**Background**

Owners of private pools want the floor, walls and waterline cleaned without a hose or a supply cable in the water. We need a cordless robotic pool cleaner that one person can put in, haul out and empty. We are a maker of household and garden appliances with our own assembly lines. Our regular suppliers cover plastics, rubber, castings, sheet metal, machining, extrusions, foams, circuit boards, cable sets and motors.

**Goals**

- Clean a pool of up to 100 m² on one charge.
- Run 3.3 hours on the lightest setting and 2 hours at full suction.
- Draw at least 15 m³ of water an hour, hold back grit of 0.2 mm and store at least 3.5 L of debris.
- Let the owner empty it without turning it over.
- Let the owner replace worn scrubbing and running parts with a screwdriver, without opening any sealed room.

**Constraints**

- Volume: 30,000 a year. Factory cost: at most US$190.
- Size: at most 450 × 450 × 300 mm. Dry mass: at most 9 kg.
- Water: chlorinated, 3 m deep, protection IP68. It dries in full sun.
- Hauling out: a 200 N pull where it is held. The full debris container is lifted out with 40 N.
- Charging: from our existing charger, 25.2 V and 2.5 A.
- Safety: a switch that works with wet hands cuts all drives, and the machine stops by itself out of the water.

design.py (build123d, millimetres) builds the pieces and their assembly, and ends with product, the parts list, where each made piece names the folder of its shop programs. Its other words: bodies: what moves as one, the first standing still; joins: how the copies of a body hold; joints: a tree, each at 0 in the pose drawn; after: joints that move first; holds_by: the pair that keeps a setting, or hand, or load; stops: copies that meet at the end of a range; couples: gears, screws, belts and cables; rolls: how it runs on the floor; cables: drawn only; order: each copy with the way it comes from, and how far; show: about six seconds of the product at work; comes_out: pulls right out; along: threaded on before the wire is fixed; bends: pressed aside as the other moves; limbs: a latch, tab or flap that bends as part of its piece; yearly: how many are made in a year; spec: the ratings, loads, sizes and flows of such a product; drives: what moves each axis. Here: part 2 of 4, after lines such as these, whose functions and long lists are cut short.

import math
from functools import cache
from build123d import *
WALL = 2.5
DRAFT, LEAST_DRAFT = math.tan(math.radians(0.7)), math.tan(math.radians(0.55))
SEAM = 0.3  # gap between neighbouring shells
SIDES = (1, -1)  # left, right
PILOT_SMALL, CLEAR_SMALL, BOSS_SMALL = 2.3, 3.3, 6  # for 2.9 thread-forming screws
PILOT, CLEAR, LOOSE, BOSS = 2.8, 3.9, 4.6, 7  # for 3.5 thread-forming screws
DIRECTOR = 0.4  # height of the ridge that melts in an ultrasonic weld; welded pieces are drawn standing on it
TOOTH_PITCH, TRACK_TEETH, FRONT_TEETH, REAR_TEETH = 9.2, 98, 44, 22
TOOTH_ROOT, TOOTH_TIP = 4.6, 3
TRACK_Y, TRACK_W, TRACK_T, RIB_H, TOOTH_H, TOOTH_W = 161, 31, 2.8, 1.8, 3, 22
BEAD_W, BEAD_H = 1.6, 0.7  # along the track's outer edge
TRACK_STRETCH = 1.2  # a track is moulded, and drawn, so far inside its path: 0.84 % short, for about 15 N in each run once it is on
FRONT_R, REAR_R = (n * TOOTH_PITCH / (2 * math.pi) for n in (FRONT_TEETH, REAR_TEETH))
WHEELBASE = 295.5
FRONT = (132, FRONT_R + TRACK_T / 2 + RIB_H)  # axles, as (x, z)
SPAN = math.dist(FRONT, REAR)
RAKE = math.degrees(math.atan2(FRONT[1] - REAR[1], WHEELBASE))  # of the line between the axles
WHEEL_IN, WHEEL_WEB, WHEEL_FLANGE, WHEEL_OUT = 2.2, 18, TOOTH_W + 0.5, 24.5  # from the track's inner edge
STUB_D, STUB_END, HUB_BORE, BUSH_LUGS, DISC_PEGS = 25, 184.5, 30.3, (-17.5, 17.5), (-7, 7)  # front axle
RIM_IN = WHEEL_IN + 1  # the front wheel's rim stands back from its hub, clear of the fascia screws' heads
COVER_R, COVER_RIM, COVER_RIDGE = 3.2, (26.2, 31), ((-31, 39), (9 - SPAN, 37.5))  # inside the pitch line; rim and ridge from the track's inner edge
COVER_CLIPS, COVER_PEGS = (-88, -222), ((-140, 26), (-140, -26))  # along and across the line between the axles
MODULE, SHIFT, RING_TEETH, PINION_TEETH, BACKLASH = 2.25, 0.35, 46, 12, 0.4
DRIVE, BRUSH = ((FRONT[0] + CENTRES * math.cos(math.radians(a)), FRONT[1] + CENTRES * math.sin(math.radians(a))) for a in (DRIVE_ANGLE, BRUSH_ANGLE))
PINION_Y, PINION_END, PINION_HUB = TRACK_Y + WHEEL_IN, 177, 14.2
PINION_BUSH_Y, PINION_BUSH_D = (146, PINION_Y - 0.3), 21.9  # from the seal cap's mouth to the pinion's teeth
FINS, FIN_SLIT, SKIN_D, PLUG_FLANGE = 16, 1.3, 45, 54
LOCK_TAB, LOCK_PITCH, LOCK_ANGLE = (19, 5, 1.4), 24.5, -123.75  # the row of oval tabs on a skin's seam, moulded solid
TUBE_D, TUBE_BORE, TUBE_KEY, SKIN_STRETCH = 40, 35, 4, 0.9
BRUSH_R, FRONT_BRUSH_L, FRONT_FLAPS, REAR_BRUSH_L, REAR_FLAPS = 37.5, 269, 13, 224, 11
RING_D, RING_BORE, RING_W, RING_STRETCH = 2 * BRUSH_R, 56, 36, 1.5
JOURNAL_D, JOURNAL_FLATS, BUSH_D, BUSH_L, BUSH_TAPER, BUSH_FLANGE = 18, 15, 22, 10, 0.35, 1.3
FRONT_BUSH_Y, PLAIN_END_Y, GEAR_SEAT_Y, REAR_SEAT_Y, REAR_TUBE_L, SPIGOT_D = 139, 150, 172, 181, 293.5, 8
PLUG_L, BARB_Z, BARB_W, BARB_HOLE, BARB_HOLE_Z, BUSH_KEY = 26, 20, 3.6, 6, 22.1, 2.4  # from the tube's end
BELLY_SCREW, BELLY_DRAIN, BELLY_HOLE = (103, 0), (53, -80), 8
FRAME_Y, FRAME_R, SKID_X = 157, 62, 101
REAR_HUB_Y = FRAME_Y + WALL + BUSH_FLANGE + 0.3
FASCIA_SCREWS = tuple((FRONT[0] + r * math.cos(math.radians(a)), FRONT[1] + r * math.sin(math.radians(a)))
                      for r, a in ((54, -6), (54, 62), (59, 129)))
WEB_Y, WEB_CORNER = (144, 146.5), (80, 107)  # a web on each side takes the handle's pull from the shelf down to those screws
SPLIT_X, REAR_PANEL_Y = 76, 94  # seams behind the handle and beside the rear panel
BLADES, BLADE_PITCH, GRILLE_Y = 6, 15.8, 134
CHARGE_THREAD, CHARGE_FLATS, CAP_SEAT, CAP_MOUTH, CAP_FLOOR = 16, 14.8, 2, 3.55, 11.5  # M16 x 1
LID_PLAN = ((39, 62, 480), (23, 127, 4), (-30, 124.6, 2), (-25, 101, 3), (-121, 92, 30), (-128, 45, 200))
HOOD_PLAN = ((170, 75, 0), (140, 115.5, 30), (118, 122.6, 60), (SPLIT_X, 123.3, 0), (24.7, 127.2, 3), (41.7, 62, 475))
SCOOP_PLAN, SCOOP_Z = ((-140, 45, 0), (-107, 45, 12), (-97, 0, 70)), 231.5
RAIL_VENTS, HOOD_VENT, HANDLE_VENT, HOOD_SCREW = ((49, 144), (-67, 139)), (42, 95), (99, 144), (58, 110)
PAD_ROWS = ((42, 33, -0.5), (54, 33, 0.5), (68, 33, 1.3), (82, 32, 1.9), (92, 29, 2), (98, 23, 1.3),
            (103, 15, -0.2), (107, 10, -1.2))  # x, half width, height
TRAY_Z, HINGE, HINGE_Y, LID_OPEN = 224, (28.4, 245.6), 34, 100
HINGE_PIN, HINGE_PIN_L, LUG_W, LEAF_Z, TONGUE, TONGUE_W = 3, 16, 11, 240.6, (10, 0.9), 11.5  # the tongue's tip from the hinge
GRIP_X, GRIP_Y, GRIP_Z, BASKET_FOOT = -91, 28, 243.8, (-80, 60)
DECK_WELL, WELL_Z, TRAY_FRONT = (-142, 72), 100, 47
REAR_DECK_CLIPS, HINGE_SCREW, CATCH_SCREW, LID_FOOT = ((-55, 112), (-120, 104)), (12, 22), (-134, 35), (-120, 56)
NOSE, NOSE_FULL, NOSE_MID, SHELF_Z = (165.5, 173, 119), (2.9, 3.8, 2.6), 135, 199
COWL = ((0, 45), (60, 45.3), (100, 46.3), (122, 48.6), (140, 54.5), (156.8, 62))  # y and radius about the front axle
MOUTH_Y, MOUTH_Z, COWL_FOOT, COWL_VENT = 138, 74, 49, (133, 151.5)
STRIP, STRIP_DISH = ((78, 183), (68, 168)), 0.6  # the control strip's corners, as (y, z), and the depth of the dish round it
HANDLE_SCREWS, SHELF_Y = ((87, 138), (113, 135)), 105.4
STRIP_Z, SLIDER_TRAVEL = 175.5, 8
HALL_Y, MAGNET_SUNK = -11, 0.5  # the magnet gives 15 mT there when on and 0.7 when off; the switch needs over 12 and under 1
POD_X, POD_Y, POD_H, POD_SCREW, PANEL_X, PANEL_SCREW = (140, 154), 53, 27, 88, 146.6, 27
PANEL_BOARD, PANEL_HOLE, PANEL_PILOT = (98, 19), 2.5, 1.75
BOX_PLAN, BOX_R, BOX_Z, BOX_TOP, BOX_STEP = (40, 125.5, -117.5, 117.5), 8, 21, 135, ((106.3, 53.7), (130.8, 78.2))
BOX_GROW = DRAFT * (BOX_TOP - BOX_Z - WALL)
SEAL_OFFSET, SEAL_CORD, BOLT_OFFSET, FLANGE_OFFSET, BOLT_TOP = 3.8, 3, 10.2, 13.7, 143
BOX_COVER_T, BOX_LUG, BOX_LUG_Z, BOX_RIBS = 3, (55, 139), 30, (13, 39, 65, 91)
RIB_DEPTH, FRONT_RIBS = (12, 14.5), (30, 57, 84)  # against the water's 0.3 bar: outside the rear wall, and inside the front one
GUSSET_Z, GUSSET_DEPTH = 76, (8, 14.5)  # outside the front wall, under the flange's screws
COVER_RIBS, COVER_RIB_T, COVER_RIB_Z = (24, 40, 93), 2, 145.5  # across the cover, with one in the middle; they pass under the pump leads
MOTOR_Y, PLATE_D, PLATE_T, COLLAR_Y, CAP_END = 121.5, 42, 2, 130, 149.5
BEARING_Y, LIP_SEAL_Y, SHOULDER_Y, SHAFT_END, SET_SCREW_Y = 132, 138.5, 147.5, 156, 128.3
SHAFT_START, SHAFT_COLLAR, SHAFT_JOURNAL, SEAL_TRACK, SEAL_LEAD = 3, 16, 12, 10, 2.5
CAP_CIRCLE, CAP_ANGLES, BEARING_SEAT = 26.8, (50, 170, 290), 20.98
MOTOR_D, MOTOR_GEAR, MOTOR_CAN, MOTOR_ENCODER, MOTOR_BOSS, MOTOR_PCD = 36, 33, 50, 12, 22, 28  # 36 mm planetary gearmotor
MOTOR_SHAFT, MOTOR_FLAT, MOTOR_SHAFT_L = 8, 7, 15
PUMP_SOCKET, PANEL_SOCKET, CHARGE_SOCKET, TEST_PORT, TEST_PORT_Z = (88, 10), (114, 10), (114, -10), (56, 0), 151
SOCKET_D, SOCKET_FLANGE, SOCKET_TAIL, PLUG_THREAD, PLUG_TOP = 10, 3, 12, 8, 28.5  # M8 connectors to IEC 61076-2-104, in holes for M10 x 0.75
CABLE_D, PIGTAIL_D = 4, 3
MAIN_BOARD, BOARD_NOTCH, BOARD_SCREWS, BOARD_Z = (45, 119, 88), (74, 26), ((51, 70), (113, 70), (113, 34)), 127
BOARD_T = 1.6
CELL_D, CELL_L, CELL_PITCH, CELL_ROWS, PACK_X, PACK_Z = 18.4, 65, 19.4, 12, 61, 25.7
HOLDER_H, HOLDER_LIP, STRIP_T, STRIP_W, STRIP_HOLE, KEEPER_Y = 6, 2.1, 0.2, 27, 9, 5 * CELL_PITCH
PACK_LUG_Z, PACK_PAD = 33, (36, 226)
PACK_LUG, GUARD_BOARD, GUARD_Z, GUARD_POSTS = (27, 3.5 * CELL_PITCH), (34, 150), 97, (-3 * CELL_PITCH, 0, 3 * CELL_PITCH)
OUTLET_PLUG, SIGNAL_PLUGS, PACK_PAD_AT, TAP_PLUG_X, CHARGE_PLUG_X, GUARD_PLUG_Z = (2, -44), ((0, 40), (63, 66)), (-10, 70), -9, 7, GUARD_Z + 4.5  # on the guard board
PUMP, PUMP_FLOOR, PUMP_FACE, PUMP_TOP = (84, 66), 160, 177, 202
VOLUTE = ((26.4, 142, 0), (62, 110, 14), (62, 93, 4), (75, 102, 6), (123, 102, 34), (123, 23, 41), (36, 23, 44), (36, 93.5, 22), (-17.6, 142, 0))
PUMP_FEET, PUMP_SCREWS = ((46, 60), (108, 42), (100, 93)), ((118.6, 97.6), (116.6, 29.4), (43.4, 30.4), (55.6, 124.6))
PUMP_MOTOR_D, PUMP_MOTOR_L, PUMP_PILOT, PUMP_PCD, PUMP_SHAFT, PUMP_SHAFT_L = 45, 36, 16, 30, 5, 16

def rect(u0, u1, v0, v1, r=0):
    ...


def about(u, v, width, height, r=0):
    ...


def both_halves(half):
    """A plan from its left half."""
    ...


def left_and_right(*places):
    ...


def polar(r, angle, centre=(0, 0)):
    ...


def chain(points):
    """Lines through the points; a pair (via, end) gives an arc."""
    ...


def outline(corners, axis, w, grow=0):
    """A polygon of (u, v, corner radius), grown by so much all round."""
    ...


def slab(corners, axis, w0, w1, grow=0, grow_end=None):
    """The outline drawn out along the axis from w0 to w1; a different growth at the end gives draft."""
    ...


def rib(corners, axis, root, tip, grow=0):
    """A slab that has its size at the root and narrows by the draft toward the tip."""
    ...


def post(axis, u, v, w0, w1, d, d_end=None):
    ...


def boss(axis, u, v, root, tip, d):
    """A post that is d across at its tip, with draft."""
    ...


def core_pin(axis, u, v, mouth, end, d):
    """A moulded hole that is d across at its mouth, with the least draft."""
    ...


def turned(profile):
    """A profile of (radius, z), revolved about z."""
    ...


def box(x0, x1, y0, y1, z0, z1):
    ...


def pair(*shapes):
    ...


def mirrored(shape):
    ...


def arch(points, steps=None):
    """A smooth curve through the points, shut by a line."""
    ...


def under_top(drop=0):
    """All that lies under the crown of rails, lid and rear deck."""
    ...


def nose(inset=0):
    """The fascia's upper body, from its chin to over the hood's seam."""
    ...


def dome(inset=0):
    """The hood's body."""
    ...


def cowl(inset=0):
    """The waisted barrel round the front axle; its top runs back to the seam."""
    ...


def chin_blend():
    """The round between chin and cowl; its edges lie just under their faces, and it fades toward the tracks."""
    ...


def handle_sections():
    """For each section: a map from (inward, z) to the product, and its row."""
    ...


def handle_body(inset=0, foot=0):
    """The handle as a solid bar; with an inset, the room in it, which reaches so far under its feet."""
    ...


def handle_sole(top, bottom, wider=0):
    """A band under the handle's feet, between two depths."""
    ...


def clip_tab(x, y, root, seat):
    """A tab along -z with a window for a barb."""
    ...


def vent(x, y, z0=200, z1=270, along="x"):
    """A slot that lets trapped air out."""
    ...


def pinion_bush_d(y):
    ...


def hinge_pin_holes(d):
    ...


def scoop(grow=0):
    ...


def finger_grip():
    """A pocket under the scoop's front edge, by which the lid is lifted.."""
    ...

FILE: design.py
def make_lid():
    plan = both_halves(LID_PLAN)
    with BuildPart() as lid:
        add(slab(plan, "z", 200, 270) & under_top())
        add(under_top(WALL * 1.05), mode=Mode.SUBTRACT)
        add((scoop(WALL) & slab(plan, "z", 200, 270, -0.4)) & under_top(WALL / 2))
        add(slab(rect(-110, GRIP_X, -GRIP_Y, GRIP_Y), "z", SCOOP_Z - WALL, 256, WALL - 0.1, WALL + 0.25) & under_top(WALL / 2))
        add([scoop(), finger_grip()], mode=Mode.SUBTRACT)
        # ribs, feet and hinge bosses
        add([rib(rect(x, x + 1.7, -88, 88), "z", 256, 241 - 3 * (x < -50)) & under_top(WALL / 2) for x in (-75, -25)])
        add([rib(about(x, y, 7, 1.9), "z", 246, TRAY_Z) & under_top(WALL / 2) for x, y in left_and_right(LID_FOOT)])
        add([rib(about(x, y, 7, 2.2), "z", 250, TRAY_Z + 0.3) & under_top(WALL / 2) for x, y in left_and_right(BASKET_FOOT)])  # keep the basket on its seat
        add([boss("z", x, y, 252.2, LEAF_Z + WALL, BOSS_SMALL) for x, y in left_and_right(HINGE_SCREW)])
        add([core_pin("z", x, y, LEAF_Z + WALL, 251.4, PILOT_SMALL) for x, y in left_and_right(HINGE_SCREW)], mode=Mode.SUBTRACT)
    return lid.part


def make_hinge_leaf():
    """Its tongues lie under the lid's front edge, and stop it when open.."""
    (x, z), (reach, rise) = HINGE, TONGUE
    eye = [(x - 7.5, LEAF_Z + 1), (x - 1.5, LEAF_Z + 1), (x + 3, z - 2, 1.5), (x + 3, z + rise), (x + reach, z + rise), (x + reach - 0.2, z + 4.8),
           (x - 3, z + 4.8)]
    with BuildPart() as leaf:
        add(slab(both_halves([(x - 1, HINGE_Y), (HINGE_SCREW[0] - 5, HINGE_Y, 2)]), "z", LEAF_Z, LEAF_Z + WALL))
        add(pair(slab(eye, "y", HINGE_Y - TONGUE_W, HINGE_Y)))
        add(pair(*(rib(rect(HINGE_SCREW[0] - 4.5, x - 1.5, y - 1, y + 1), "z", LEAF_Z + 1, z + 2) for y in (HINGE_SCREW[1] - 5, HINGE_SCREW[1] + 5))))
        add(rib(rect(x - 3.4, x - 1.4, -HINGE_Y + 2, HINGE_Y - 2), "z", LEAF_Z + 1, z - 1.7))
        add(hinge_pin_holes(HINGE_PIN + 0.3), mode=Mode.SUBTRACT)
        add([post("z", u, v, LEAF_Z, z, CLEAR_SMALL) for u, v in left_and_right(HINGE_SCREW)], mode=Mode.SUBTRACT)
    return leaf.part


def make_lid_catch():
    """A spring bar whose nose lies 1.5 over the lip of the lid's scoop."""
    x, y = CATCH_SCREW
    lip, slope = LID_PLAN[-1][0] + 0.4, math.tan(math.radians(35))
    with BuildPart() as catch:
        add(slab([(lip - 3.3, TRAY_Z + 0.4), (lip - 1.7, TRAY_Z + 0.4), (lip - 1.85, SCOOP_Z + 5.5), (lip - 3.15, SCOOP_Z + 5.5)], "y", -y + 3.5,
                 y - 3.5))
        add(slab([(lip - 2.5, SCOOP_Z - 2.5 * slope), (lip + 1.5, SCOOP_Z + 1.5 * slope), (lip + 1.45, SCOOP_Z + 1.5), (lip - 2.5, SCOOP_Z + 5.4)],
                 "y", -5, 5))
        add(pair(slab(rect(x - 4, lip - 1.5, y - 5, y + 4, 1), "z", TRAY_Z, TRAY_Z + WALL)))
        add([post("z", u, v, TRAY_Z - 1, TRAY_Z + 4, CLEAR_SMALL) for u, v in left_and_right(CATCH_SCREW)], mode=Mode.SUBTRACT)
    return catch.part


def hood_pad(inset=0):
    """The soft swelling on the hood, which fades toward the lid."""
    (a, b, c), (p, n, m) = (size - inset for size in NOSE), NOSE_FULL
    wires = []
    for x, half, height in PAD_ROWS:
        left = ((half + 9, -1.4), (half + 4, min(height, 0) - 0.3), (half, 0.5 * min(height, 2 * height)), (half - 4, height - 0.1), (half / 2, height))
        row = [*left, (0, height), *((-y, lift) for y, lift in reversed(left))]
        points = [Vector(x, y, NOSE_MID + c * (1 - (x / a) ** p - abs(y / b) ** n) ** (1 / m) + lift) for y, lift in row]
        wires.append(arch(points, [0, 1, 2, 3, 5, 8, 11, 13, 14, 15, 16]))
    return Solid.make_loft(wires)


def hood_well(grow=0):
    return pair(boss("z", *HOOD_SCREW, 255, TRAY_Z + WALL - grow, 9.6 + 2 * grow))


def make_hood():
    with BuildPart() as hood:
        add(dome() & slab(both_halves(HOOD_PLAN), "z", SHELF_Z, 260, 0.2, -0.6))
        add(hood_pad())
        add([dome(WALL), hood_pad(WALL)], mode=Mode.SUBTRACT)
        add([tube & dome(WALL / 2) for tube in hood_well(WALL)])
        add(rib(rect(TRAY_FRONT + 0.2, TRAY_FRONT + 2.2, -55, 55), "z", 253, HINGE[1]) & dome(WALL / 2))  # backs the deck's bulkhead
        add(hood_well(), mode=Mode.SUBTRACT)
        add([post("z", x, y, TRAY_Z - 1, TRAY_Z + 4, CLEAR) for x, y in left_and_right(HOOD_SCREW)], mode=Mode.SUBTRACT)
        add([vent(x, y, 235, along="y") for x, y in left_and_right(HOOD_VENT)], mode=Mode.SUBTRACT)
    return hood.part


def over_screw_cap(drop=0):
    return slab([(-40, 27.2 - drop), (40, -4.8 - drop), (40, 50), (-40, 50)], "y", -40, 40)


def make_screw_cap():
    """A soft plug over a hood screw, 0.4 larger than its well; its top slopes with the hood, toward +x."""
    with BuildPart() as cap:
        add(post("z", 0, 0, 0, 16, 10.1, 10.5))
        add(over_screw_cap(), mode=Mode.SUBTRACT)
        add(post("z", 0, 0, -1, 14, 7, 6.4).cut(over_screw_cap(1.8)), mode=Mode.SUBTRACT)
    return cap.part


# ---------------------------------------------------------------- front

def strip_window(x0, x1, grow=0):
    (y1, z1), (y0, z0) = STRIP
    return rib([(-y0, z0, 2.5), (y0, z0, 2.5), (y1, z1, 2.2), (-y1, z1, 2.2)], "x", x0, x1, grow)


def strip_dish():
    (y1, z1), (y0, z0) = STRIP
    return slab([(-y0, z0, 4), (y0, z0, 4), (y1, z1, 3), (-y1, z1, 3)], "x", 150, 166, 2, 10).cut(nose(STRIP_DISH))


def cowl_vents(top=140):
    return pair(post("z", *COWL_VENT, FRONT[1] + 50, top, 3))


def fascia_web():
    (inner, outer), (x, z) = WEB_Y, WEB_CORNER
    plan = [(x, inner), (175, inner - LEAST_DRAFT * (175 - x)), (175, outer), (x + 55, outer), (x, outer - 0.6)]
    side = [(x, SHELF_Z - 1), (x, z + 14), (x + 9, z), (175, z - 1), (175, SHELF_Z - 1)]
    return slab(plan, "z", z - 2, SHELF_Z) & slab(side, "y", inner - 5, outer + 5)


def fascia_lug(x, z):
    """A screw's boss, with a gusset out to the cowl's wall.."""
    way = math.degrees(math.atan2(z - FRONT[1], x - FRONT[0])) if x > FRONT[0] else 45
    gusset = Pos(x, 0, z) * Rot(0, -way, 0) * rib(rect(0, 24, -1.6, 1.6), "y", WEB_Y[1] - 1, COWL[-1][0])
    return post("y", x, z, WEB_Y[0], COWL[-1][0], BOSS + 2.4, BOSS + 2).fuse(gusset)


def shelf_underside(x):
    return SHELF_Z - 2.3 - DRAFT * (x - SPLIT_X)


def make_fascia():
    with BuildPart() as fascia:
        add([nose(), cowl()])
        add([nose(WALL), cowl(WALL)], mode=Mode.SUBTRACT)
        add(chin_blend())
        add([box(0, SPLIT_X + SEAM, -200, 200, 0, 300), box(0, 250, -200, 200, SHELF_Z, 300), box(0, 250, -200, 200, 0, COWL_FOOT),
             *pair(box(0, 110, COWL[-1][0], 200, 100, FRONT[1] + FRAME_R + SEAM))], mode=Mode.SUBTRACT)
        add(slab(rect(-MOUTH_Y, MOUTH_Y, 20, MOUTH_Z, 14), "x", 140, 200), mode=Mode.SUBTRACT)
        add(strip_window(150, 170, 0.15), mode=Mode.SUBTRACT)
        add([strip_dish(), slab(about(0, 143, 9, 2.6, 1), "x", 150, 170), *cowl_vents()], mode=Mode.SUBTRACT)
        # shelf for hood and handle, and bosses
        shelf = slab([(SPLIT_X + SEAM, SHELF_Z), (SPLIT_X + SEAM, shelf_underside(SPLIT_X + SEAM)), (160, shelf_underside(160)), (160, SHELF_Z)], "y",
                     -180, 180) & nose(WALL / 2)
        add(shelf.cut(slab(both_halves([(60, SHELF_Y + 0.7), (122.5, SHELF_Y, 8), (137, 90, 30), (141, 30, 60)]), "z", 190, 205)))
        add([post("z", x, y, SHELF_Z - 5, SHELF_Z + 1, CLEAR) for x, y in left_and_right(*HANDLE_SCREWS)], mode=Mode.SUBTRACT)
        add(pair(*(fascia_web() & body(WALL / 2) for body in (nose, cowl)), *(fascia_lug(x, z) & cowl(WALL / 2) for x, z in FASCIA_SCREWS)))
        add(pair(*(core_pin("y", x, z, COWL[-1][0], WEB_Y[1] - 0.7, PILOT) for x, z in FASCIA_SCREWS)), mode=Mode.SUBTRACT)
        add([boss("x", side * POD_SCREW, STRIP_Z, 165, POD_X[0] + WALL, BOSS_SMALL) & nose(WALL / 2) for side in SIDES])
        add([core_pin("x", side * POD_SCREW, STRIP_Z, POD_X[0] + WALL, 154, PILOT_SMALL) for side in SIDES], mode=Mode.SUBTRACT)
    return fascia.part


def make_handle():
    with BuildPart() as handle:
        add(handle_body(0, 1))
        add([handle_body(WALL, 3.5), handle_sole(0, 2.2, 1.5), box(0, 130, -133, 133, 150, SHELF_Z)], mode=Mode.SUBTRACT)
        posts = left_and_right(*HANDLE_SCREWS)
        add([boss("z", x, y, 245, SHELF_Z, BOSS).cut(handle_roof()) for x, y in posts])
        add([post("z", x, y, SHELF_Z, 226, PILOT + 0.1, PILOT - 0.4) for x, y in posts], mode=Mode.SUBTRACT)
        add([*(vent(x, y, 222) for x, y in left_and_right(HANDLE_VENT)), vent(175, 0, 230, along="y")], mode=Mode.SUBTRACT)
    return handle.part


@cache
def handle_roof():
    """All that lies over the middle of the handle's top wall, at its roots."""
    return box(SPLIT_X + 2, 122, -146, 146, 224, 250).cut(handle_body(WALL / 2))


def make_handle_sole():
    """A ridge under each of the handle's walls directs the weld."""
    wires = []
    for at, (width, _, _, flare, outer_foot, inner_foot) in handle_sections():
        outer, inner = Vector(-flare, outer_foot), Vector(width + 0.7, inner_foot)
        way = (inner - outer).normalized()
        ridge = ((WALL / 2 - DIRECTOR, DIRECTOR), (WALL / 2 - 0.05, 0.02), (WALL / 2 + 0.05, 0.02), (WALL / 2 + DIRECTOR, DIRECTOR))
        edge = ((0, DIRECTOR + 2), (0, DIRECTOR), *ridge)
        section = [*((outer + way * (u / way.X), depth) for u, depth in edge), *((inner - way * (u / way.X), depth) for u, depth in reversed(edge))]
        wires.append(chain([at(p.X, p.Y - depth) for p, depth in section]))
    with BuildPart() as sole:
        add(Solid.make_loft(wires))
        add(nose(-0.4), mode=Mode.SUBTRACT)
    return sole.part


def slider_slot(x0, x1, grow=0):
    return slab(about(-SLIDER_TRAVEL / 2, STRIP_Z, 14 + SLIDER_TRAVEL, 9, 1.5), "x", x0, x1, grow)


def make_control_strip():
    with BuildPart() as strip:
        add((strip_window(POD_X[1], 170, -0.15) & nose()).cut(nose(WALL + 1)))
        # a flange behind the fascia, and a rim and stops that reach back to the pod
        add(((strip_window(150, 170, 2) & box(150, 170, -60, 60, 150, 200)) & nose(WALL + 0.05)).cut(nose(WALL + 1.7)))
        add(strip_window(164, POD_X[1], -0.3) & nose(WALL + 0.5))
        add(strip_window(150, 170, -1.8) & nose(2), mode=Mode.SUBTRACT)
        add([rib(about(y, STRIP_Z, 1.5, 12), "x", 163, POD_X[1] + 2) & nose(1) for y in (-SLIDER_TRAVEL - 9, 9)])
        add(slider_slot(150, 170, 0.2), mode=Mode.SUBTRACT)
    return strip.part


def make_slider():
    """The power switch's knob, x outward; its magnet is potted in epoxy, which covers it."""
    with BuildPart() as slider:
        add(slab(about(0, 0, 38, 10.4, 1), "x", 0, 1.6))
        add(rib(about(0, 0, 14, 9, 1.5), "x", 1, 9.6))
        add([box(8.9, 11, y - 0.6, y + 0.6, -6, 6) for y in (-4.2, -1.4, 1.4, 4.2)], mode=Mode.SUBTRACT)
        add([post("x", 0, 0, -1, 3 + MAGNET_SUNK, 6.15), core_pin("x", 0, 0, 2, 7, 4.5), box(-1, 0.6, 8, 14, -3.5, 3.5)], mode=Mode.SUBTRACT)
    return slider.part


def make_slider_pad():
    """Sponge rubber, squeezed by a third against the pod."""
    with BuildPart() as pad:
        with BuildSketch():
            RectangleRounded(6, 7, 1)
        extrude(amount=1.5)
    return pad.part


def make_pod():
    """The dry room of the panel board.."""
    plan = about(0, STRIP_Z, 2 * POD_Y, POD_H, 4)
    with BuildPart() as pod:
        add(rib(plan, "x", *POD_X))
        add(slab(about(0, STRIP_Z, 2 * POD_SCREW + 10, 16, 4), "x", POD_X[0], POD_X[0] + WALL))
        add(rib(plan, "x", POD_X[0] - 1, POD_X[1] - 2, -2), mode=Mode.SUBTRACT)
        add([boss("x", side * PANEL_SCREW, STRIP_Z, POD_X[1] - 1, PANEL_X, BOSS_SMALL - 1) for side in SIDES])
        add([core_pin("x", side * PANEL_SCREW, STRIP_Z, PANEL_X, POD_X[1] - 1.8, PANEL_PILOT) for side in SIDES], mode=Mode.SUBTRACT)
        add([post("x", side * POD_SCREW, STRIP_Z, 130, 150, CLEAR_SMALL) for side in SIDES], mode=Mode.SUBTRACT)
    return pod.part


def make_pod_cover():
    """Welded on by a ridge that runs all round."""
    plan, rim = about(0, STRIP_Z, 2 * POD_Y, POD_H, 4), POD_X[0]
    face = rim - DIRECTOR
    with BuildPart() as cover:
        add(slab(plan, "x", face - 2, face))
        add(slab(plan, "x", face, rim, DIRECTOR - 1, -0.95).cut(slab(plan, "x", face, rim, -1 - DIRECTOR, -1.05)))
        add(slab(plan, "x", face, rim + 1.5, -2.15).cut(slab(plan, "x", face, rim + 2, -3.6)))
        add(boss("x", 0, STRIP_Z, face - 1, face - 9, CABLE_D + 7))
        add([core_pin("x", 0, STRIP_Z, face - 9, face - 2, CABLE_D + 4), post("x", 0, STRIP_Z, face - 3, rim, CABLE_D + 0.2)], mode=Mode.SUBTRACT)
    return cover.part


def make_charge_cap():
    """z points rearward from the panel's seat; the thread is M16 x 1.
    Its rim stops on the socket's flange, and walls in the O-ring, squeezed by 22 %."""
    r, end = CHARGE_THREAD / 2, CAP_FLOOR - 1.6
    with BuildPart() as cap:
        add(turned([(0, CAP_FLOOR), (r - 0.55, CAP_FLOOR), (r - 0.5, end), (r, end), (r, CAP_MOUTH), (10.05, CAP_MOUTH), (10.1, CAP_SEAT),
                    (11.3, CAP_SEAT), (11.4, CAP_FLOOR), (13.2, CAP_FLOOR), (13.3, CAP_SEAT), (15, CAP_SEAT), (14.7, 12.5), (13.3, 14), (0, 14)]))
        add(slab([(-12.5, 13), (12.5, 13), (11, 21, 4), (-11, 21, 4)], "x", -3, 3) & rib(about(0, 0, 3.2, 40), "z", 12, 22))
    return cap.part


# ---------------------------------------------------------------- tracks and wheels: x along the line between the axles, z outward

def teardrop(front_r, rear_r, z, ends=(0, -SPAN), rear_z=None):
    """Two circles and their tangents."""
    lean = math.degrees(math.asin((front_r - rear_r) / (ends[0] - ends[1])))
    slope = 0 if rear_z is None else (z - rear_z) / (ends[0] - ends[1])
    at = lambda r, angle, x: Vector(*(p := polar(r, angle, (x, 0))), z + slope * (p[0] - ends[0]))
    front, rear = (lambda a: at(front_r, a, ends[0])), (lambda a: at(rear_r, a, ends[1]))
    return chain([front(-90 - lean), (front(0), front(90 + lean)), rear(90 + lean), (rear(180), rear(270 - lean))])


def track_station(share):
    """The place at that share of the free track's pitch line, from its foremost point; x is the outward normal."""
    front, rear = FRONT_R - TRACK_STRETCH, REAR_R - TRACK_STRETCH
    wrap, length = front * math.radians(90 + RAKE), TRACK_TEETH * TOOTH_PITCH - 2 * math.pi * TRACK_STRETCH
    side, s = (1, share * length) if share <= 0.5 else (-1, (1 - share) * length)
    if s <= wrap:
        x, y = polar(front, angle := math.degrees(s / front))
    elif s <= wrap + WHEELBASE:
        x, y = polar(s - wrap, 180 + RAKE, polar(front, angle := 90 + RAKE))
    else:
        x, y = polar(rear, angle := 180 - math.degrees((length / 2 - s) / rear), (-SPAN, 0))
    return Location((x, side * y), side * angle)


def track_tooth():
    """Seen along the axle, about the pitch line."""
    root, tip = -TRACK_T / 2, -TRACK_T / 2 - TOOTH_H
    return Face(outline([(0, -TOOTH_ROOT / 2), (0, TOOTH_ROOT / 2), (root, TOOTH_ROOT / 2), (tip, TOOTH_TIP / 2), (tip, -TOOTH_TIP / 2),
                         (root, -TOOTH_ROOT / 2)], "z", 0))


def make_track():
    half = TRACK_T / 2
    stations = [track_station(k / TRACK_TEETH) for k in range(TRACK_TEETH)]
    loop = lambda out, z=0: teardrop(FRONT_R - TRACK_STRETCH + out, REAR_R - TRACK_STRETCH + out, z)
    tread = Face(outline([(0, -3.2), (half + RIB_H, -1.7), (half + RIB_H, 1.7), (0, 3.2)], "z", 0))
    with BuildPart() as track:
        with BuildSketch():
            add(Face(loop(half), [loop(-half)]))
            add([place * tread for place in stations[::2]])
        extrude(amount=TRACK_W)
        add(Solid.extrude(Face(loop(half + BEAD_H, TRACK_W), [loop(0, TRACK_W)]), (0, 0, -BEAD_W)))
        add([Solid.extrude(place * track_tooth(), (0, 0, TOOTH_W)) for place in stations])
    return track.part


def grooved_wheel(pitch_r, teeth):
    """A wheel as a solid, with a groove for each tooth of the track."""
    def rim(z):
        less, points = DRAFT * (WHEEL_FLANGE - z), []
        r = pitch_r - TRACK_T / 2 - less
        for k in range(teeth):
            at = lambda radius, across, turn=k * 360 / teeth: Vector(*polar(radius, turn + math.degrees(across / radius)), z)
            mouth, floor = TOOTH_ROOT / 2 + 0.45 + less, TOOTH_TIP / 2 + 0.3 + less
            points += [at(r, -mouth), at(r - TOOTH_H - 0.3, -floor), at(r - TOOTH_H - 0.3, floor), at(r, mouth)]
        return chain(points)

    flange_d = 2 * pitch_r - TRACK_T + 0.1
    return Solid.make_loft([rim(WHEEL_IN), rim(WHEEL_FLANGE)], ruled=True).fuse(post("z", 0, 0, WHEEL_FLANGE, WHEEL_OUT, flange_d, flange_d - 0.6))


def involute_gear(teeth, root, tip, backlash, z0, z1):
    """Involute teeth of 20 degrees, one of them on +x, with draft toward z1.."""
    pitch, angle = MODULE * teeth / 2, math.radians(20)
    base, involute = pitch * math.cos(angle), lambda a: math.tan(a) - a
    thickness = MODULE * (math.pi / 2 + 2 * SHIFT * math.tan(angle)) - backlash

    def rim(z):
        less, points = DRAFT * (z - z0), []
        half = lambda r: math.degrees((thickness / 2 - less) / pitch + involute(angle) - involute(math.acos(min(base / r, 1))))
        low, high = root - less, tip - less
        start = max(base, low)
        for k in range(teeth):
            at = lambda r, way, turn=k * 360 / teeth: Vector(*polar(r, turn + way * half(r)), z)
            points += [at(low, -1), at(start, -1), (at((start + high) / 2, -1), at(high, -1)), at(high, 1), (at((start + high) / 2, 1), at(start, 1)),
                       at(low, 1)]
        return chain(points)

    return Solid.make_loft([rim(z0), rim(z1)], ruled=True)


def pinion_teeth(z0, z1):
    pitch = MODULE * PINION_TEETH / 2
    return involute_gear(PINION_TEETH, pitch - MODULE * (1.25 - SHIFT) + 0.2, pitch + MODULE * (1 + SHIFT), BACKLASH / 2, z0, z1)

def make_front_wheel():
    """Spoked, with the ring gear inside its rim.."""
    pitch, web_top = MODULE * RING_TEETH / 2, WHEEL_WEB + WALL
    root = pitch + MODULE * (1.25 + SHIFT)
    with BuildPart() as wheel:
        add(grooved_wheel(FRONT_R, FRONT_TEETH))
        add(post("z", 0, 0, 0, RIM_IN, 2 * FRONT_R), mode=Mode.SUBTRACT)
        add(involute_gear(RING_TEETH, pitch - MODULE * (0.8 - SHIFT), root, -BACKLASH, WHEEL_IN, WHEEL_WEB), mode=Mode.SUBTRACT)
        add(post("z", 0, 0, web_top, WHEEL_OUT, 2 * root + 3, 2 * root + 3.4), mode=Mode.SUBTRACT)
        with PolarLocations(root + 0.2, RING_TEETH, 180 / RING_TEETH):
            add(rib([(-2.2, -0.9), (2.6, -1.7), (2.6, 1.7), (-2.2, 0.9)], "z", WHEEL_OUT, RIM_IN + 2), mode=Mode.SUBTRACT)  # cores each tooth out
        add([boss("z", 0, 0, WHEEL_WEB + 1, end, HUB_BORE + 4.8) for end in (WHEEL_IN, STUB_END - TRACK_Y - 0.3)])
        add(post("z", 0, 0, WHEEL_OUT, WHEEL_IN, HUB_BORE, HUB_BORE + 2 * DRAFT * (WHEEL_OUT - WHEEL_IN)), mode=Mode.SUBTRACT)
        with BuildSketch(Plane.XY.offset(WHEEL_WEB)):
            Circle(pitch - 5)
            Circle(HUB_BORE / 2 + 7, mode=Mode.SUBTRACT)
            with PolarLocations(0, 3):
                Rectangle(2 * pitch, 10, mode=Mode.SUBTRACT)
        extrude(amount=WALL, mode=Mode.SUBTRACT)
    return wheel.part


def make_wheel_bush():
    """Lugs on the frame key it.."""
    seat, end = FRAME_Y + WALL - TRACK_Y, STUB_END - TRACK_Y
    bore, r = STUB_D / 2 + 0.16, HUB_BORE / 2 - 0.15
    with BuildPart() as bush:
        add(turned([(bore + DRAFT * (end - seat + 1), seat), (20.5, seat), (20.5, seat + 2.5), (18.5, seat + 2.5), (18, WHEEL_IN - 0.3),
                    (r + DRAFT * (end - WHEEL_IN), WHEEL_IN - 0.3), (r, end - 0.6), (r - 0.6, end), (bore, end)]))
        add([box(x - 1.7, x + 1.7, -2.15, 2.15, seat - 1, WHEEL_IN) for x in BUSH_LUGS], mode=Mode.SUBTRACT)
    return bush.part


def make_wheel_disc():
    """Keeps the front wheel on its bush.."""
    with BuildPart() as disc:
        with BuildSketch():
            Circle(20)
            Circle(CLEAR / 2, mode=Mode.SUBTRACT)
        extrude(amount=WALL)
        add([post("z", x, 0, 0, -WALL, 3, 2.7) for x in DISC_PEGS])
    return disc.part


def journal(z0, z1, flat, play=0):
    """A stretch of a roller's journal, round or with two flats; it narrows toward z1."""
    less = 2 * DRAFT * (z1 - z0)
    body = post("z", 0, 0, z0, z1, JOURNAL_D + play, JOURNAL_D + play - less)
    return body & rib(about(0, 0, JOURNAL_FLATS + play, 30), "z", z0, z1) if flat else body


def rear_wheel(keyed):
    web, hub = REAR_SEAT_Y - TRACK_Y + 0.2, REAR_HUB_Y - TRACK_Y
    with BuildPart() as wheel:
        add(grooved_wheel(REAR_R, REAR_TEETH))
        add([post("z", 0, 0, WHEEL_IN, web, 52, 51.4), post("z", 0, 0, web + WALL, WHEEL_OUT, 51.4)], mode=Mode.SUBTRACT)
        add(boss("z", 0, 0, web + 1, hub, JOURNAL_D + 4.4))  # it keeps the roller's bush in
        add(journal(hub, web, keyed, 0.15 if keyed else 0.3), mode=Mode.SUBTRACT)
        add(post("z", 0, 0, 0, WHEEL_OUT, SPIGOT_D + 0.3), mode=Mode.SUBTRACT)
    return wheel.part


def make_rear_wheel():
    return rear_wheel(True)


def make_idler_wheel():
    return rear_wheel(False)


def flatted_bore(d, over_flat, depth, flats=1):
    """A moulded bore for a shaft with one flat or two, snug at its floor."""
    play, flat = 0.01 + DRAFT * depth, over_flat - d / 2
    return post("z", 0, 0, 0, depth, d + 2 * play, d + 0.02) & rib(rect(-flat if flats > 1 else -d, flat, -d, d), "z", 0, depth, play)


def make_drive_pinion():
    """z starts at the foot of the drive shaft's flats."""
    teeth, end, floor = (y - SHOULDER_Y for y in (PINION_Y, PINION_END, SHAFT_END))
    with BuildPart() as pinion:
        add(pinion_teeth(teeth, end))
        add(boss("z", 0, 0, teeth + 1, 0.3, PINION_HUB))
        add([core_pin("z", 0, 0, end, teeth + WALL, 19.5), post("z", 0, 0, floor + WALL, end, 8.8, 9.4), post("z", 0, 0, 0, end, 4.3)],
            mode=Mode.SUBTRACT)
        add(flatted_bore(MOTOR_SHAFT, MOTOR_FLAT, floor, 2), mode=Mode.SUBTRACT)
    return pinion.part


def make_pinion_bush():
    """Pressed through the side frame into the seal cap, it sets the gears' centres, bears the pinion beside its teeth, and shuts the grease
    in before the lip seal. z starts at its inner end.."""
    start, end = PINION_BUSH_Y
    length, flange = end - start, end - start - BUSH_FLANGE
    bore = lambda z: PINION_HUB / 2 + DRAFT * (z + start - SHOULDER_Y) + 0.1
    outside = lambda z: pinion_bush_d(start + z) / 2
    with BuildPart() as bush:
        add(turned([(bore(0), 0), (outside(0) - 0.7, 0), (outside(0.7), 0.7), (outside(flange), flange), (outside(flange) + 2, flange),
                    (outside(flange) + 2, length), (bore(length) + 0.5, length), (bore(length - 0.5), length - 0.5)]))
    return bush.part


def make_brush_gear():
    """z starts at its inner face.."""
    floor, end = GEAR_SEAT_Y - PINION_Y, PINION_END - PINION_Y
    with BuildPart() as gear:
        add(pinion_teeth(0, end))
        add([journal(0, floor, True, 0.15), core_pin("z", 0, 0, end, floor + WALL, 19.5), post("z", 0, 0, 0, end, CLEAR)], mode=Mode.SUBTRACT)
    return gear.part


def cover_body(inset=0):
    (front_x, front_z), (rear_x, rear_z) = COVER_RIDGE
    rim = lambda z, less=0: teardrop(FRONT_R - COVER_R - inset - less, REAR_R - COVER_R - inset - less, z)
    ridge = teardrop(1.2, 0.6, front_z - inset, (front_x, rear_x), rear_z - inset)
    return Solid.make_loft([rim(COVER_RIM[0] - inset), rim(COVER_RIM[1] - 1 - inset * 0.9, 0.15), rim(COVER_RIM[1] + 0.2 - inset * 0.9, 1.4), ridge],
                           ruled=True)


def make_side_cover():
    seat, inside = FRAME_Y + WALL - TRACK_Y, cover_body(WALL / 2).fuse(box(-250, -50, -29, 29, -10, 28))
    with BuildPart() as cover:
        add(cover_body())
        add(cover_body(WALL), mode=Mode.SUBTRACT)
        # pegs, and clips whose tips a blade presses aside from below, through the gap between frame and tub
        add([tab & inside for tab in (*(clip_tab(x, 0, 40, seat) for x in COVER_CLIPS), *(post("z", x, y, 40, 15, 4.8, 4.2) for x, y in COVER_PEGS))])
    return cover.part


# ---------------------------------------------------------------- rollers: z along the axle, from the middle

def brush_skin(length, flaps):
    pitch = (length + FIN_SLIT) / flaps
    root, (long, wide, high), tabs = SKIN_D / 2 - 0.5, LOCK_TAB, round(length / LOCK_PITCH)
    flap = lambda z: Solid.make_loft([outline(about(0, z, thick, pitch - FIN_SLIT - less), "x", x)
                                      for x, thick, less in ((root, 2.2, 0), (BRUSH_R, 1.2, 0.6))], ruled=True)
    with BuildPart() as skin:
        Cylinder(SKIN_D / 2, length + 1)
        Cylinder((TUBE_D - SKIN_STRETCH) / 2, length + 1, mode=Mode.SUBTRACT)
        with PolarLocations(0, FINS):
            add([flap((k - (flaps - 1) / 2) * pitch) for k in range(flaps)])
        add([Rot(0, 0, LOCK_ANGLE) * slab(about(0, (k - (tabs - 1) / 2) * LOCK_PITCH, wide, long, wide / 2 - 0.1), "x", root, SKIN_D / 2 + high,
                                          0, -0.9) for k in range(tabs)])
    return skin.part


def make_front_skin():
    return brush_skin(FRONT_BRUSH_L - 1, FRONT_FLAPS)


def make_rear_skin():
    return brush_skin(REAR_BRUSH_L - 1, REAR_FLAPS)


def roller_tube(length):
    with BuildPart() as tube:
        with BuildSketch():
            Circle(TUBE_D / 2)
            Circle(TUBE_BORE / 2, mode=Mode.SUBTRACT)
            with PolarLocations(TUBE_BORE / 2, 2):
                Rectangle(TUBE_KEY, TUBE_KEY)
        extrude(amount=length / 2, both=True)
        add([post("y", 0, way * (length / 2 - BARB_HOLE_Z), -TUBE_D, TUBE_D, BARB_HOLE) for way in SIDES], mode=Mode.SUBTRACT)
    return tube.part


def make_front_tube():
    return roller_tube(FRONT_BRUSH_L)


def make_rear_tube():
    return roller_tube(REAR_TUBE_L)


def barb_window():
    """Over a barb, as far as the flange; through it the barb is pressed in."""
    return box(-BARB_W / 2, BARB_W / 2, TUBE_BORE / 2 - 0.4, 60, -BARB_Z, 0)


def roller_plug(flange_d, seat, end, flat=False, spigot=0, drum=0):
    """z starts at the tube's end: a keyed spigot with two barbed arms, a flange, a journal, and from seat to end the seat of a wheel.."""
    r, bore = TUBE_BORE / 2, JOURNAL_D - 2 * WALL - 2 * flat
    barb = [(r - 1, -BARB_Z), (r + 0.6, -BARB_Z), (r + 0.6, -BARB_Z - 1), (r - 1, -BARB_Z - 5)]
    with BuildPart() as plug:
        add(turned([(0, 0), (r - 2.9, 0), (r - 2.6, -PLUG_L), (r - 0.9, -PLUG_L), (r - 0.3, 1.5 - PLUG_L), (r - 0.05, 0), (flange_d / 2, 0),
                    (flange_d / 2, WALL), (0, WALL)]))
        add(rib(about(0, 0, TUBE_D, TUBE_KEY + 1), "z", -PLUG_L, 0), mode=Mode.SUBTRACT)  # slots for the tube's keys
        add([rib(about(way * 4.3, 0, 2.4, TUBE_D), "z", -PLUG_L, 0) for way in SIDES], mode=Mode.SUBTRACT)
        add(pair(slab(barb, "x", -BARB_W / 2, BARB_W / 2)))
        add(post("z", 0, 0, WALL, seat, JOURNAL_D))
        if end > seat:
            add(journal(seat, end, flat))
        add(post("z", 0, 0, 0, end - WALL, bore, bore - 1), mode=Mode.SUBTRACT)
        if end > seat:
            add([post("z", 0, 0, end - 1, end + spigot, SPIGOT_D), boss("z", 0, 0, end - 1, end + spigot - 11, BOSS - 0.5)])
            add(core_pin("z", 0, 0, end + spigot, end + spigot - 11, PILOT), mode=Mode.SUBTRACT)
        if drum:
            add(turned([(flange_d / 2, 0), (flange_d / 2 - 0.45, -drum), (flange_d / 2 - 2.2, -drum), (flange_d / 2 - 2.65, 0)]))
        add(pair(barb_window()), mode=Mode.SUBTRACT)
        add([post("z", way * (r - 3.5), 0, 0, WALL, 3) for way in SIDES], mode=Mode.SUBTRACT)  # flood the tube
    return plug.part


def make_driven_plug():
    return roller_plug(PLUG_FLANGE, PINION_Y - FRONT_BRUSH_L / 2, GEAR_SEAT_Y - FRONT_BRUSH_L / 2, True)


def make_plain_plug():
    end = PLAIN_END_Y - FRONT_BRUSH_L / 2
    return roller_plug(PLUG_FLANGE, end, end)


def rear_plug(keyed):
    start = REAR_TUBE_L / 2
    return roller_plug(RING_BORE, REAR_HUB_Y - 0.2 - start, REAR_SEAT_Y - start, keyed, WALL + 0.5, start - REAR_BRUSH_L / 2 - 0.3)


def make_keyed_drum():
    return rear_plug(True)


def make_plain_drum():
    return rear_plug(False)


def make_roller_bush():
    """Its flange lies under z = 0.."""
    bore, r = JOURNAL_D / 2 + 0.15, BUSH_D / 2 + 0.02
    with BuildPart() as bush:
        add(turned([(bore + 0.5, -BUSH_FLANGE), (r + 2.5, -BUSH_FLANGE), (r + 2.5, 0), (r, 0),
                    (r - BUSH_TAPER / 2 * (1 - 0.6 / BUSH_L), BUSH_L - 0.6), (r - 0.7, BUSH_L), (bore, BUSH_L), (bore, 0.5 - BUSH_FLANGE)]))
        add(rib(about(r, 0, 2, BUSH_KEY), "z", 0, BUSH_L - 1))  # key
    return bush.part


def make_foam_ring():
    with BuildPart() as ring:
        with BuildSketch():
            Circle(RING_D / 2)
            Circle((RING_BORE - RING_STRETCH) / 2, mode=Mode.SUBTRACT)
        extrude(amount=RING_W)
    return ring.part


# ---------------------------------------------------------------- sealed box and drive cartridges

def box_plan():
    return rect(*BOX_PLAN, BOX_R)


def box_ring(z0, z1, inner, outer):
    """A wall round the box's mouth, between two offsets from its inside."""
    return slab(box_plan(), "z", z0, z1, BOX_GROW + outer).cut(slab(box_plan(), "z", z0, z1, BOX_GROW + inner))


def box_body(out=0):
    """The room in the box, grown by so much; its front steps back over the brush."""
    floor, (knee, top) = BOX_Z + WALL, BOX_STEP
    side = [(0, 0), (knee[0] - DRAFT * knee[1], 0), knee, top, (top[0], 200), (0, 200)]
    return slab(box_plan(), "z", floor - out, BOX_TOP, out - DRAFT * out, BOX_GROW + out) & slab(side, "y", -150, 150, out)


def box_bolts():
    x0, x1, _, y1 = BOX_PLAN
    out, diagonal = BOX_GROW + BOLT_OFFSET, (BOX_R + BOX_GROW + BOLT_OFFSET) / math.sqrt(2) - BOX_R
    ends = [(x, y) for x in (x0 - out, x1 + out) for y in (-y1 / 2, 0, y1 / 2)]
    return ends + [(x, y) for x in (x0 - diagonal, x1 + diagonal)
                   for y in (-y1 - diagonal, y1 + diagonal)] + left_and_right(*((x0 + (x1 - x0) * k / 3, y1 + out) for k in (1, 2)))


def cap_screws():
    return [polar(CAP_CIRCLE, angle, DRIVE) for angle in CAP_ANGLES]


def rear_rib(y):
    x = BOX_PLAN[0]
    return Solid.make_loft([outline(rect(x - deep, x - 1, y - half, y + half), "z", z)
                            for z, deep, half in zip((BOX_Z + 0.5, BOX_TOP - 2), RIB_DEPTH, (0.65, 1.75))], ruled=True)


def front_rib(y):
    """It follows the step, and passes under the gearmotor."""
    (x, z), wall, top = BOX_STEP[0], BOX_PLAN[1], BOX_TOP - 12
    side = slab([(x - 8.5, BOX_Z), (x - 8, z + 3.5), (wall - 5, z + 26), (wall - 3.5, top), (wall + 5, top), (wall + 5, BOX_Z)], "y", y - 3, y + 3)
    return (side & rib(rect(x - 20, wall + 10, y - 1.8, y + 1.8), "z", BOX_Z, top + 1)) & box_body(1)


def flange_gusset(y):
    """It keeps the flange from turning away from the seal."""
    x = BOX_PLAN[1]
    return Solid.make_loft([outline(rect(x + 1, x + deep, y - half, y + half), "z", z)
                            for z, deep, half in zip((GUSSET_Z, BOX_TOP - 2), GUSSET_DEPTH, (1.1, 1.75))], ruled=True)


def make_box():
    flange, floor, y1 = BOX_TOP - 5.3, BOX_Z + WALL, BOX_PLAN[3]
    lug_x, lug_y = BOX_LUG
    with BuildPart() as case:
        add(box_body(WALL))
        add(box_ring(BOX_TOP - 3, BOX_TOP, 1, FLANGE_OFFSET))
        add(box_ring(flange, BOX_TOP - 1, 1, SEAL_OFFSET + 3.5))
        add([boss("z", x, y, BOX_TOP - 1, BOLT_TOP, BOSS - 0.4) for x, y in box_bolts()])
        add(pair(*map(rear_rib, BOX_RIBS)))
        add([flange_gusset(y) for x, y in box_bolts() if x > BOX_PLAN[1] and abs(y) < y1])
        add(pair(post("y", *DRIVE, y1 - 3, COLLAR_Y, PLATE_D + 7.6, PLATE_D + 7.2),
                 *(boss("y", x, z, y1, COLLAR_Y, BOSS_SMALL) for x, z in cap_screws())))
        add(pair(slab([(lug_x - 9, y1 + 1), (lug_x + 9, y1 + 1), (lug_x + 6, lug_y + 5, 3), (lug_x - 6, lug_y + 5, 3)], "z", BOX_LUG_Z,
                      BOX_LUG_Z + 3)))
        add(box_body(), mode=Mode.SUBTRACT)
        add(pair(*map(front_rib, FRONT_RIBS)))
        add([boss("z", *BELLY_SCREW, floor - 1, floor + 12, BOSS + 0.5),
             rib(about(BELLY_SCREW[0] + 3, 0, 6, 6), "z", floor - 1, floor + 11) & box_body(1),
             *(boss("z", x, y, floor - 1, PACK_LUG_Z, BOSS_SMALL) for x, y in pack_lugs())])
        add([core_pin("z", *BELLY_SCREW, BOX_Z, floor + 9.5, PILOT), *(core_pin("z", x, y, PACK_LUG_Z, floor, PILOT_SMALL) for x, y in pack_lugs())],
            mode=Mode.SUBTRACT)
        add(box_ring(BOX_TOP - SEAL_CORD * 0.78, BOX_TOP, SEAL_OFFSET - 2, SEAL_OFFSET + 2), mode=Mode.SUBTRACT)
        add([core_pin("z", x, y, BOLT_TOP, BOX_TOP - 3, PILOT) for x, y in box_bolts()], mode=Mode.SUBTRACT)
        add(pair(post("y", *DRIVE, y1 - 6, MOTOR_Y, MOTOR_D + 0.6), post("y", *DRIVE, MOTOR_Y, COLLAR_Y, PLATE_D + 0.4),
                 post("y", *DRIVE, COLLAR_Y - 2.7, COLLAR_Y, PLATE_D + 3.2)), mode=Mode.SUBTRACT)
        add(pair(*(core_pin("y", x, z, COLLAR_Y, MOTOR_Y, PILOT_SMALL) for x, z in cap_screws())), mode=Mode.SUBTRACT)
        add(pair(slab(rect(lug_x - LOOSE / 2, lug_x + LOOSE / 2, lug_y - LOOSE / 2, lug_y + 9, LOOSE / 2 - 0.05), "z", BOX_LUG_Z, BOX_LUG_Z + 3)),
            mode=Mode.SUBTRACT)
    return case.part


def lead_sockets():
    return [*left_and_right(PUMP_SOCKET), PANEL_SOCKET, CHARGE_SOCKET]


def make_box_cover():
    top, plan = BOX_TOP + BOX_COVER_T, box_plan()
    wall = BOX_GROW + BOLT_OFFSET - BOSS / 2 - 0.2
    feet, posts = left_and_right(*PUMP_FEET), left_and_right(*BOARD_SCREWS)
    with BuildPart() as cover:
        add(slab(plan, "z", BOX_TOP, BOLT_TOP, wall - 0.1, wall))
        add(slab(plan, "z", BOLT_TOP, BOLT_TOP + BOX_COVER_T, BOX_GROW + FLANGE_OFFSET))
        add(slab(plan, "z", top, BOLT_TOP + BOX_COVER_T, wall - 2.8, wall - 2.6), mode=Mode.SUBTRACT)
        add(rib(plan, "z", BOX_TOP, BOX_TOP - 2.8, BOX_GROW - 0.3).cut(slab(plan, "z", BOX_TOP - 3, BOX_TOP, BOX_GROW - 2.3)))  # locating rim
        add([rib(rect(BOX_PLAN[0], BOX_PLAN[1], y - 1, y + 1), "z", BOX_TOP, BOX_TOP - 2.8) for y in (-90, -35, 35, 90)])
        add([rib(rect(BOX_PLAN[0] - wall + 1.5, BOX_PLAN[1] + wall - 1.5, y - COVER_RIB_T / 2, y + COVER_RIB_T / 2), "z", top - 1, COVER_RIB_Z)
             for y in (0, *COVER_RIBS, *(-y for y in COVER_RIBS))])
        add([*(boss("z", x, y, top - 1, PUMP_FLOOR, BOSS - 0.4) for x, y in feet),
             *(boss("z", x, y, BOX_TOP + 1, BOARD_Z + BOARD_T, BOSS_SMALL) for x, y in posts)])
        add(boss("z", *TEST_PORT, top - 1, TEST_PORT_Z, 15.5))
        add(pair(boss("z", PACK_X, KEEPER_Y, BOX_TOP + 1, GUARD_Z + 0.3, 4)))  # keep the battery down when the cleaner is turned over
        add([*(core_pin("z", x, y, PUMP_FLOOR, top, PILOT) for x, y in feet),
             *(core_pin("z", x, y, BOARD_Z + BOARD_T, BOX_TOP + 0.6, PILOT_SMALL) for x, y in posts)], mode=Mode.SUBTRACT)
        add([post("z", x, y, BOX_TOP - 1, top + 1, SOCKET_D + 0.2) for x, y in lead_sockets()], mode=Mode.SUBTRACT)
        add(post("z", *TEST_PORT, BOX_TOP - 1, TEST_PORT_Z, 10), mode=Mode.SUBTRACT)  # M10 x 1
        add([post("z", x, y, BOLT_TOP, BOLT_TOP + 4, CLEAR) for x, y in box_bolts()], mode=Mode.SUBTRACT)
    return cover.part


def plate_notches():
    return [about(side * PLATE_D / 2, 0, 5, 5) for side in SIDES]


def motor_holes():
    return [polar(MOTOR_PCD / 2, angle) for angle in (45, 135, 225, 315)]


def make_motor_plate():
    with BuildPart() as plate:
        with BuildSketch():
            Circle(PLATE_D / 2)
            Circle(MOTOR_BOSS / 2 + 0.1, mode=Mode.SUBTRACT)
            with Locations(*motor_holes()):
                Circle(1.6, mode=Mode.SUBTRACT)
            add([Face(outline(notch, "z", 0)) for notch in plate_notches()], mode=Mode.SUBTRACT)
        extrude(amount=PLATE_T)
    return plate.part


def seal_cap(side):
    """Carries bearing and lip seal, clamps the motor plate, and takes the pinion bush in its mouth; z starts at the motor's face."""
    collar, bearing, seal, end = (y - MOTOR_Y for y in (COLLAR_Y, BEARING_Y, LIP_SEAL_Y, CAP_END))
    r = PLATE_D / 2
    with BuildPart() as cap:
        add(turned([(r - 2.4, PLATE_T), (r - 0.6, PLATE_T), (r - 0.06, PLATE_T + 0.8), (r, collar), (r + 3.6, collar), (r + 3.6, collar + 3),
                    (14, collar + 3), (13.7, end), (11.7, end), (11.1, end - 0.8),
                    (11.02, seal + 7.2), (10.94, seal), (9.2, seal), (9.2, bearing + 5), (BEARING_SEAT / 2, bearing + 5),
                    (BEARING_SEAT / 2, collar + 0.6), (11, collar), (r - 2.6, collar)]))
        ears = [polar(CAP_CIRCLE, -side * angle) for angle in CAP_ANGLES]
        add([post("z", x, y, collar, collar + 3, 8) for x, y in ears])
        add([post("z", x, y, collar, collar + 3, CLEAR_SMALL) for x, y in ears], mode=Mode.SUBTRACT)
        add([box(way * (r - 2.3), way * (r - 0.7), -2.3, 2.3, 0.3, PLATE_T) for way in SIDES])  # keys of the motor plate
    return cap.part


def make_left_seal_cap():
    return seal_cap(1)


def make_right_seal_cap():
    return seal_cap(-1)


def make_drive_shaft():
    """z starts at the motor's face. The 6801 bearing passes clear over the smaller track of the 10 x 22 x 7 seal."""
    bearing, shoulder, end = (y - MOTOR_Y for y in (BEARING_Y, SHOULDER_Y, SHAFT_END))
    r, bore = MOTOR_SHAFT / 2, MOTOR_SHAFT_L + 0.5
    with BuildPart() as shaft:
        add(turned([(r, SHAFT_START), (SHAFT_COLLAR / 2, SHAFT_START), (SHAFT_COLLAR / 2, bearing), (SHAFT_JOURNAL / 2, bearing),
                    (SHAFT_JOURNAL / 2, bearing + 5.2), (SEAL_TRACK / 2, bearing + 6.2), (SEAL_TRACK / 2, shoulder - SEAL_LEAD), (r, shoulder),
                    (r, end - 0.5), (r - 0.5, end), (2, end), (2, end - 10), (1.65, end - 10), (1.65, end - 12), (0, end - 13), (0, bore + 2.1),
                    (r - 0.1, bore + 0.7), (r - 0.1, bore), (r, bore)]))
        add([box(way * (MOTOR_FLAT - r), way * 9, -9, 9, shoulder, end) for way in SIDES], mode=Mode.SUBTRACT)
        add(post("x", 0, SET_SCREW_Y - MOTOR_Y, 0, 10, 3), mode=Mode.SUBTRACT)
    return shaft.part


# ---------------------------------------------------------------- battery: x and y from the pack's middle

def cell_places():
    return [(side * CELL_PITCH / 2, (k - (CELL_ROWS - 1) / 2) * CELL_PITCH) for k in range(CELL_ROWS) for side in SIDES]


def pack_lugs():
    return left_and_right((PACK_X + PACK_LUG[0], PACK_LUG[1]))


def cell_holder(bore, posts=()):
    gaps, r = [(k - CELL_ROWS / 2) * CELL_PITCH for k in range(1, CELL_ROWS)], CELL_D / 2 + 1.3
    collar = turned([(0, 0), (r - 0.05, 0), (r, HOLDER_H / 2), (r - 0.05, HOLDER_H), (0, HOLDER_H)])
    with BuildPart() as holder:
        add([Pos(x, y) * collar for x, y in cell_places()])
        add(slab(about(0, 0, CELL_PITCH, (CELL_ROWS - 1) * CELL_PITCH), "z", 0, HOLDER_H))
        with BuildSketch():
            with Locations(*cell_places()):
                Circle(bore / 2)
            with Locations(*((0, y) for y in gaps if not any(math.isclose(y, p) for p in posts))):
                Circle(3.2)
        extrude(amount=HOLDER_H, mode=Mode.SUBTRACT)
    return holder.part


def make_lower_holder():
    with BuildPart() as holder:
        add(cell_holder(CELL_D - 0.08))
        for x, y in left_and_right(PACK_LUG):
            add(slab(rect(CELL_PITCH - 0.2, x + 4, y - 4.5, y + 4.5, 1), "z", HOLDER_H / 2, HOLDER_H / 2 + WALL))
            add(post("z", x, y, 0, HOLDER_H, CLEAR_SMALL), mode=Mode.SUBTRACT)
    return holder.part


def upper_bores():
    return [core_pin("z", x, y, 0, HOLDER_H + HOLDER_LIP, CELL_D + 0.02) for x, y in cell_places()]


def make_upper_holder():
    """Its lips lie over the cells, and its outer posts stand under the box's cover."""
    top, posts = GUARD_Z - (PACK_Z + CELL_L - 2 - HOLDER_H), (*GUARD_POSTS, KEEPER_Y, -KEEPER_Y)
    r, lip = CELL_D / 2, HOLDER_H + HOLDER_LIP
    hook = turned([(r - 1, HOLDER_H), (r + 1.25, HOLDER_H), (r + 1.19, lip + 1.4), (r - 3, lip + 1.4), (r - 3, lip),
                   (r - 1, lip)]) & rib(rect(0, 20, -4, 4), "z", 0, 20)
    with BuildPart() as holder:
        add(cell_holder(CELL_D - 2, posts))
        add([Location((x, y), 180 * (x < 0)) * hook for x, y in cell_places()])
        add(upper_bores(), mode=Mode.SUBTRACT)
        add([boss("z", 0, y, HOLDER_H, top, BOSS_SMALL) for y in posts])
        add([pin for y in posts for pin in (core_pin("z", 0, y, top, HOLDER_H / 2, PILOT_SMALL), post("z", 0, y, 0, HOLDER_H / 2, 6.4))],
            mode=Mode.SUBTRACT)
    return holder.part


def cell_strip(rows):
    with BuildPart() as strip:
        with BuildSketch():
            Rectangle(STRIP_W, (rows - 1) * CELL_PITCH + 11)
            with GridLocations(0, CELL_PITCH, 1, rows - 1):
                Circle(STRIP_HOLE / 2, mode=Mode.SUBTRACT)
        extrude(amount=STRIP_T)
    return strip.part


def make_link_strip():
    return cell_strip(4)


def make_end_strip():
    return cell_strip(2)


def make_pack_pad():
    with BuildPart() as pad:
        with BuildSketch():
            RectangleRounded(*PACK_PAD, 5)
        extrude(amount=PACK_Z - STRIP_T - BOX_Z - WALL)
    return pad.part


# ---------------------------------------------------------------- boards

def bare_board(corners, holes, wire_holes=(), hole=3.2):
    with BuildPart() as board:
        add(slab(corners, "z", 0, BOARD_T))
        add([post("z", x, y, 0, BOARD_T, d) for places, d in ((holes, hole), (wire_holes, 2.15)) for x, y in places], mode=Mode.SUBTRACT)
    return board.part


def main_board_plan():
    """x and y are the product's; it hangs under the box's cover, parts down."""
    (x0, x1, y), (notch_x, notch_y) = MAIN_BOARD, BOARD_NOTCH
    return both_halves([(x0, y), (x1, y), (x1, notch_y), (notch_x, notch_y)]), left_and_right(*BOARD_SCREWS)


def guard_board_plan():
    return about(0, 0, *GUARD_BOARD), [(0, y) for y in GUARD_POSTS]


def panel_board_plan():
    return about(0, 0, *PANEL_BOARD), [(side * PANEL_SCREW, 0) for side in SIDES]


def make_main_board():
    return bare_board(*main_board_plan())


def make_guard_board():
    return bare_board(*guard_board_plan(), left_and_right(PACK_PAD_AT))


def make_panel_board():
    return bare_board(*panel_board_plan(), hole=PANEL_HOLE)


# ---------------------------------------------------------------- pumps

def pump_holes():
    return [polar(PUMP_PCD / 2, angle, PUMP) for angle in (45, 135, 225, 315)]


@cache
def make_left_volute():
    floor, mouth = PUMP_FLOOR + WALL, box(-30, 60, GRILLE_Y - WALL - SEAM, 160, 150, 210)
    with BuildPart() as volute:
        add(slab(VOLUTE, "z", PUMP_FLOOR, PUMP_TOP, WALL - 0.5, WALL))
        for (x, y), inward in zip(PUMP_SCREWS, (-135, 135, 45, -132)):
            add([boss("z", x, y, PUMP_TOP, PUMP_TOP - 10, BOSS_SMALL),
                 Pos(x, y) * Rot(0, 0, inward) * rib(rect(0, 7, -1.2, 1.2), "z", PUMP_TOP, PUMP_TOP - 9)])
        add(slab(VOLUTE, "z", floor, PUMP_TOP, -0.5, 0), mode=Mode.SUBTRACT)
        add(mouth, mode=Mode.SUBTRACT)
        add(boss("z", *PUMP, floor - 1, PUMP_FACE + WALL, PUMP_MOTOR_D + 0.6 + 2 * WALL))
        add([boss("z", *PUMP, PUMP_FLOOR, PUMP_FACE, PUMP_MOTOR_D + 0.6), post("z", *PUMP, PUMP_FACE, PUMP_TOP, PUMP_PILOT + 0.2)],
            mode=Mode.SUBTRACT)
        add([post("z", x, y, PUMP_FACE, PUMP_FACE + WALL, 3.3) for x, y in pump_holes()], mode=Mode.SUBTRACT)
        add([post("z", x, y, PUMP_FLOOR, floor, CLEAR) for x, y in PUMP_FEET], mode=Mode.SUBTRACT)
        add([core_pin("z", x, y, PUMP_TOP, PUMP_TOP - 10, PILOT_SMALL) for x, y in PUMP_SCREWS], mode=Mode.SUBTRACT)
    return volute.part


def make_right_volute():
    return mirrored(make_left_volute())
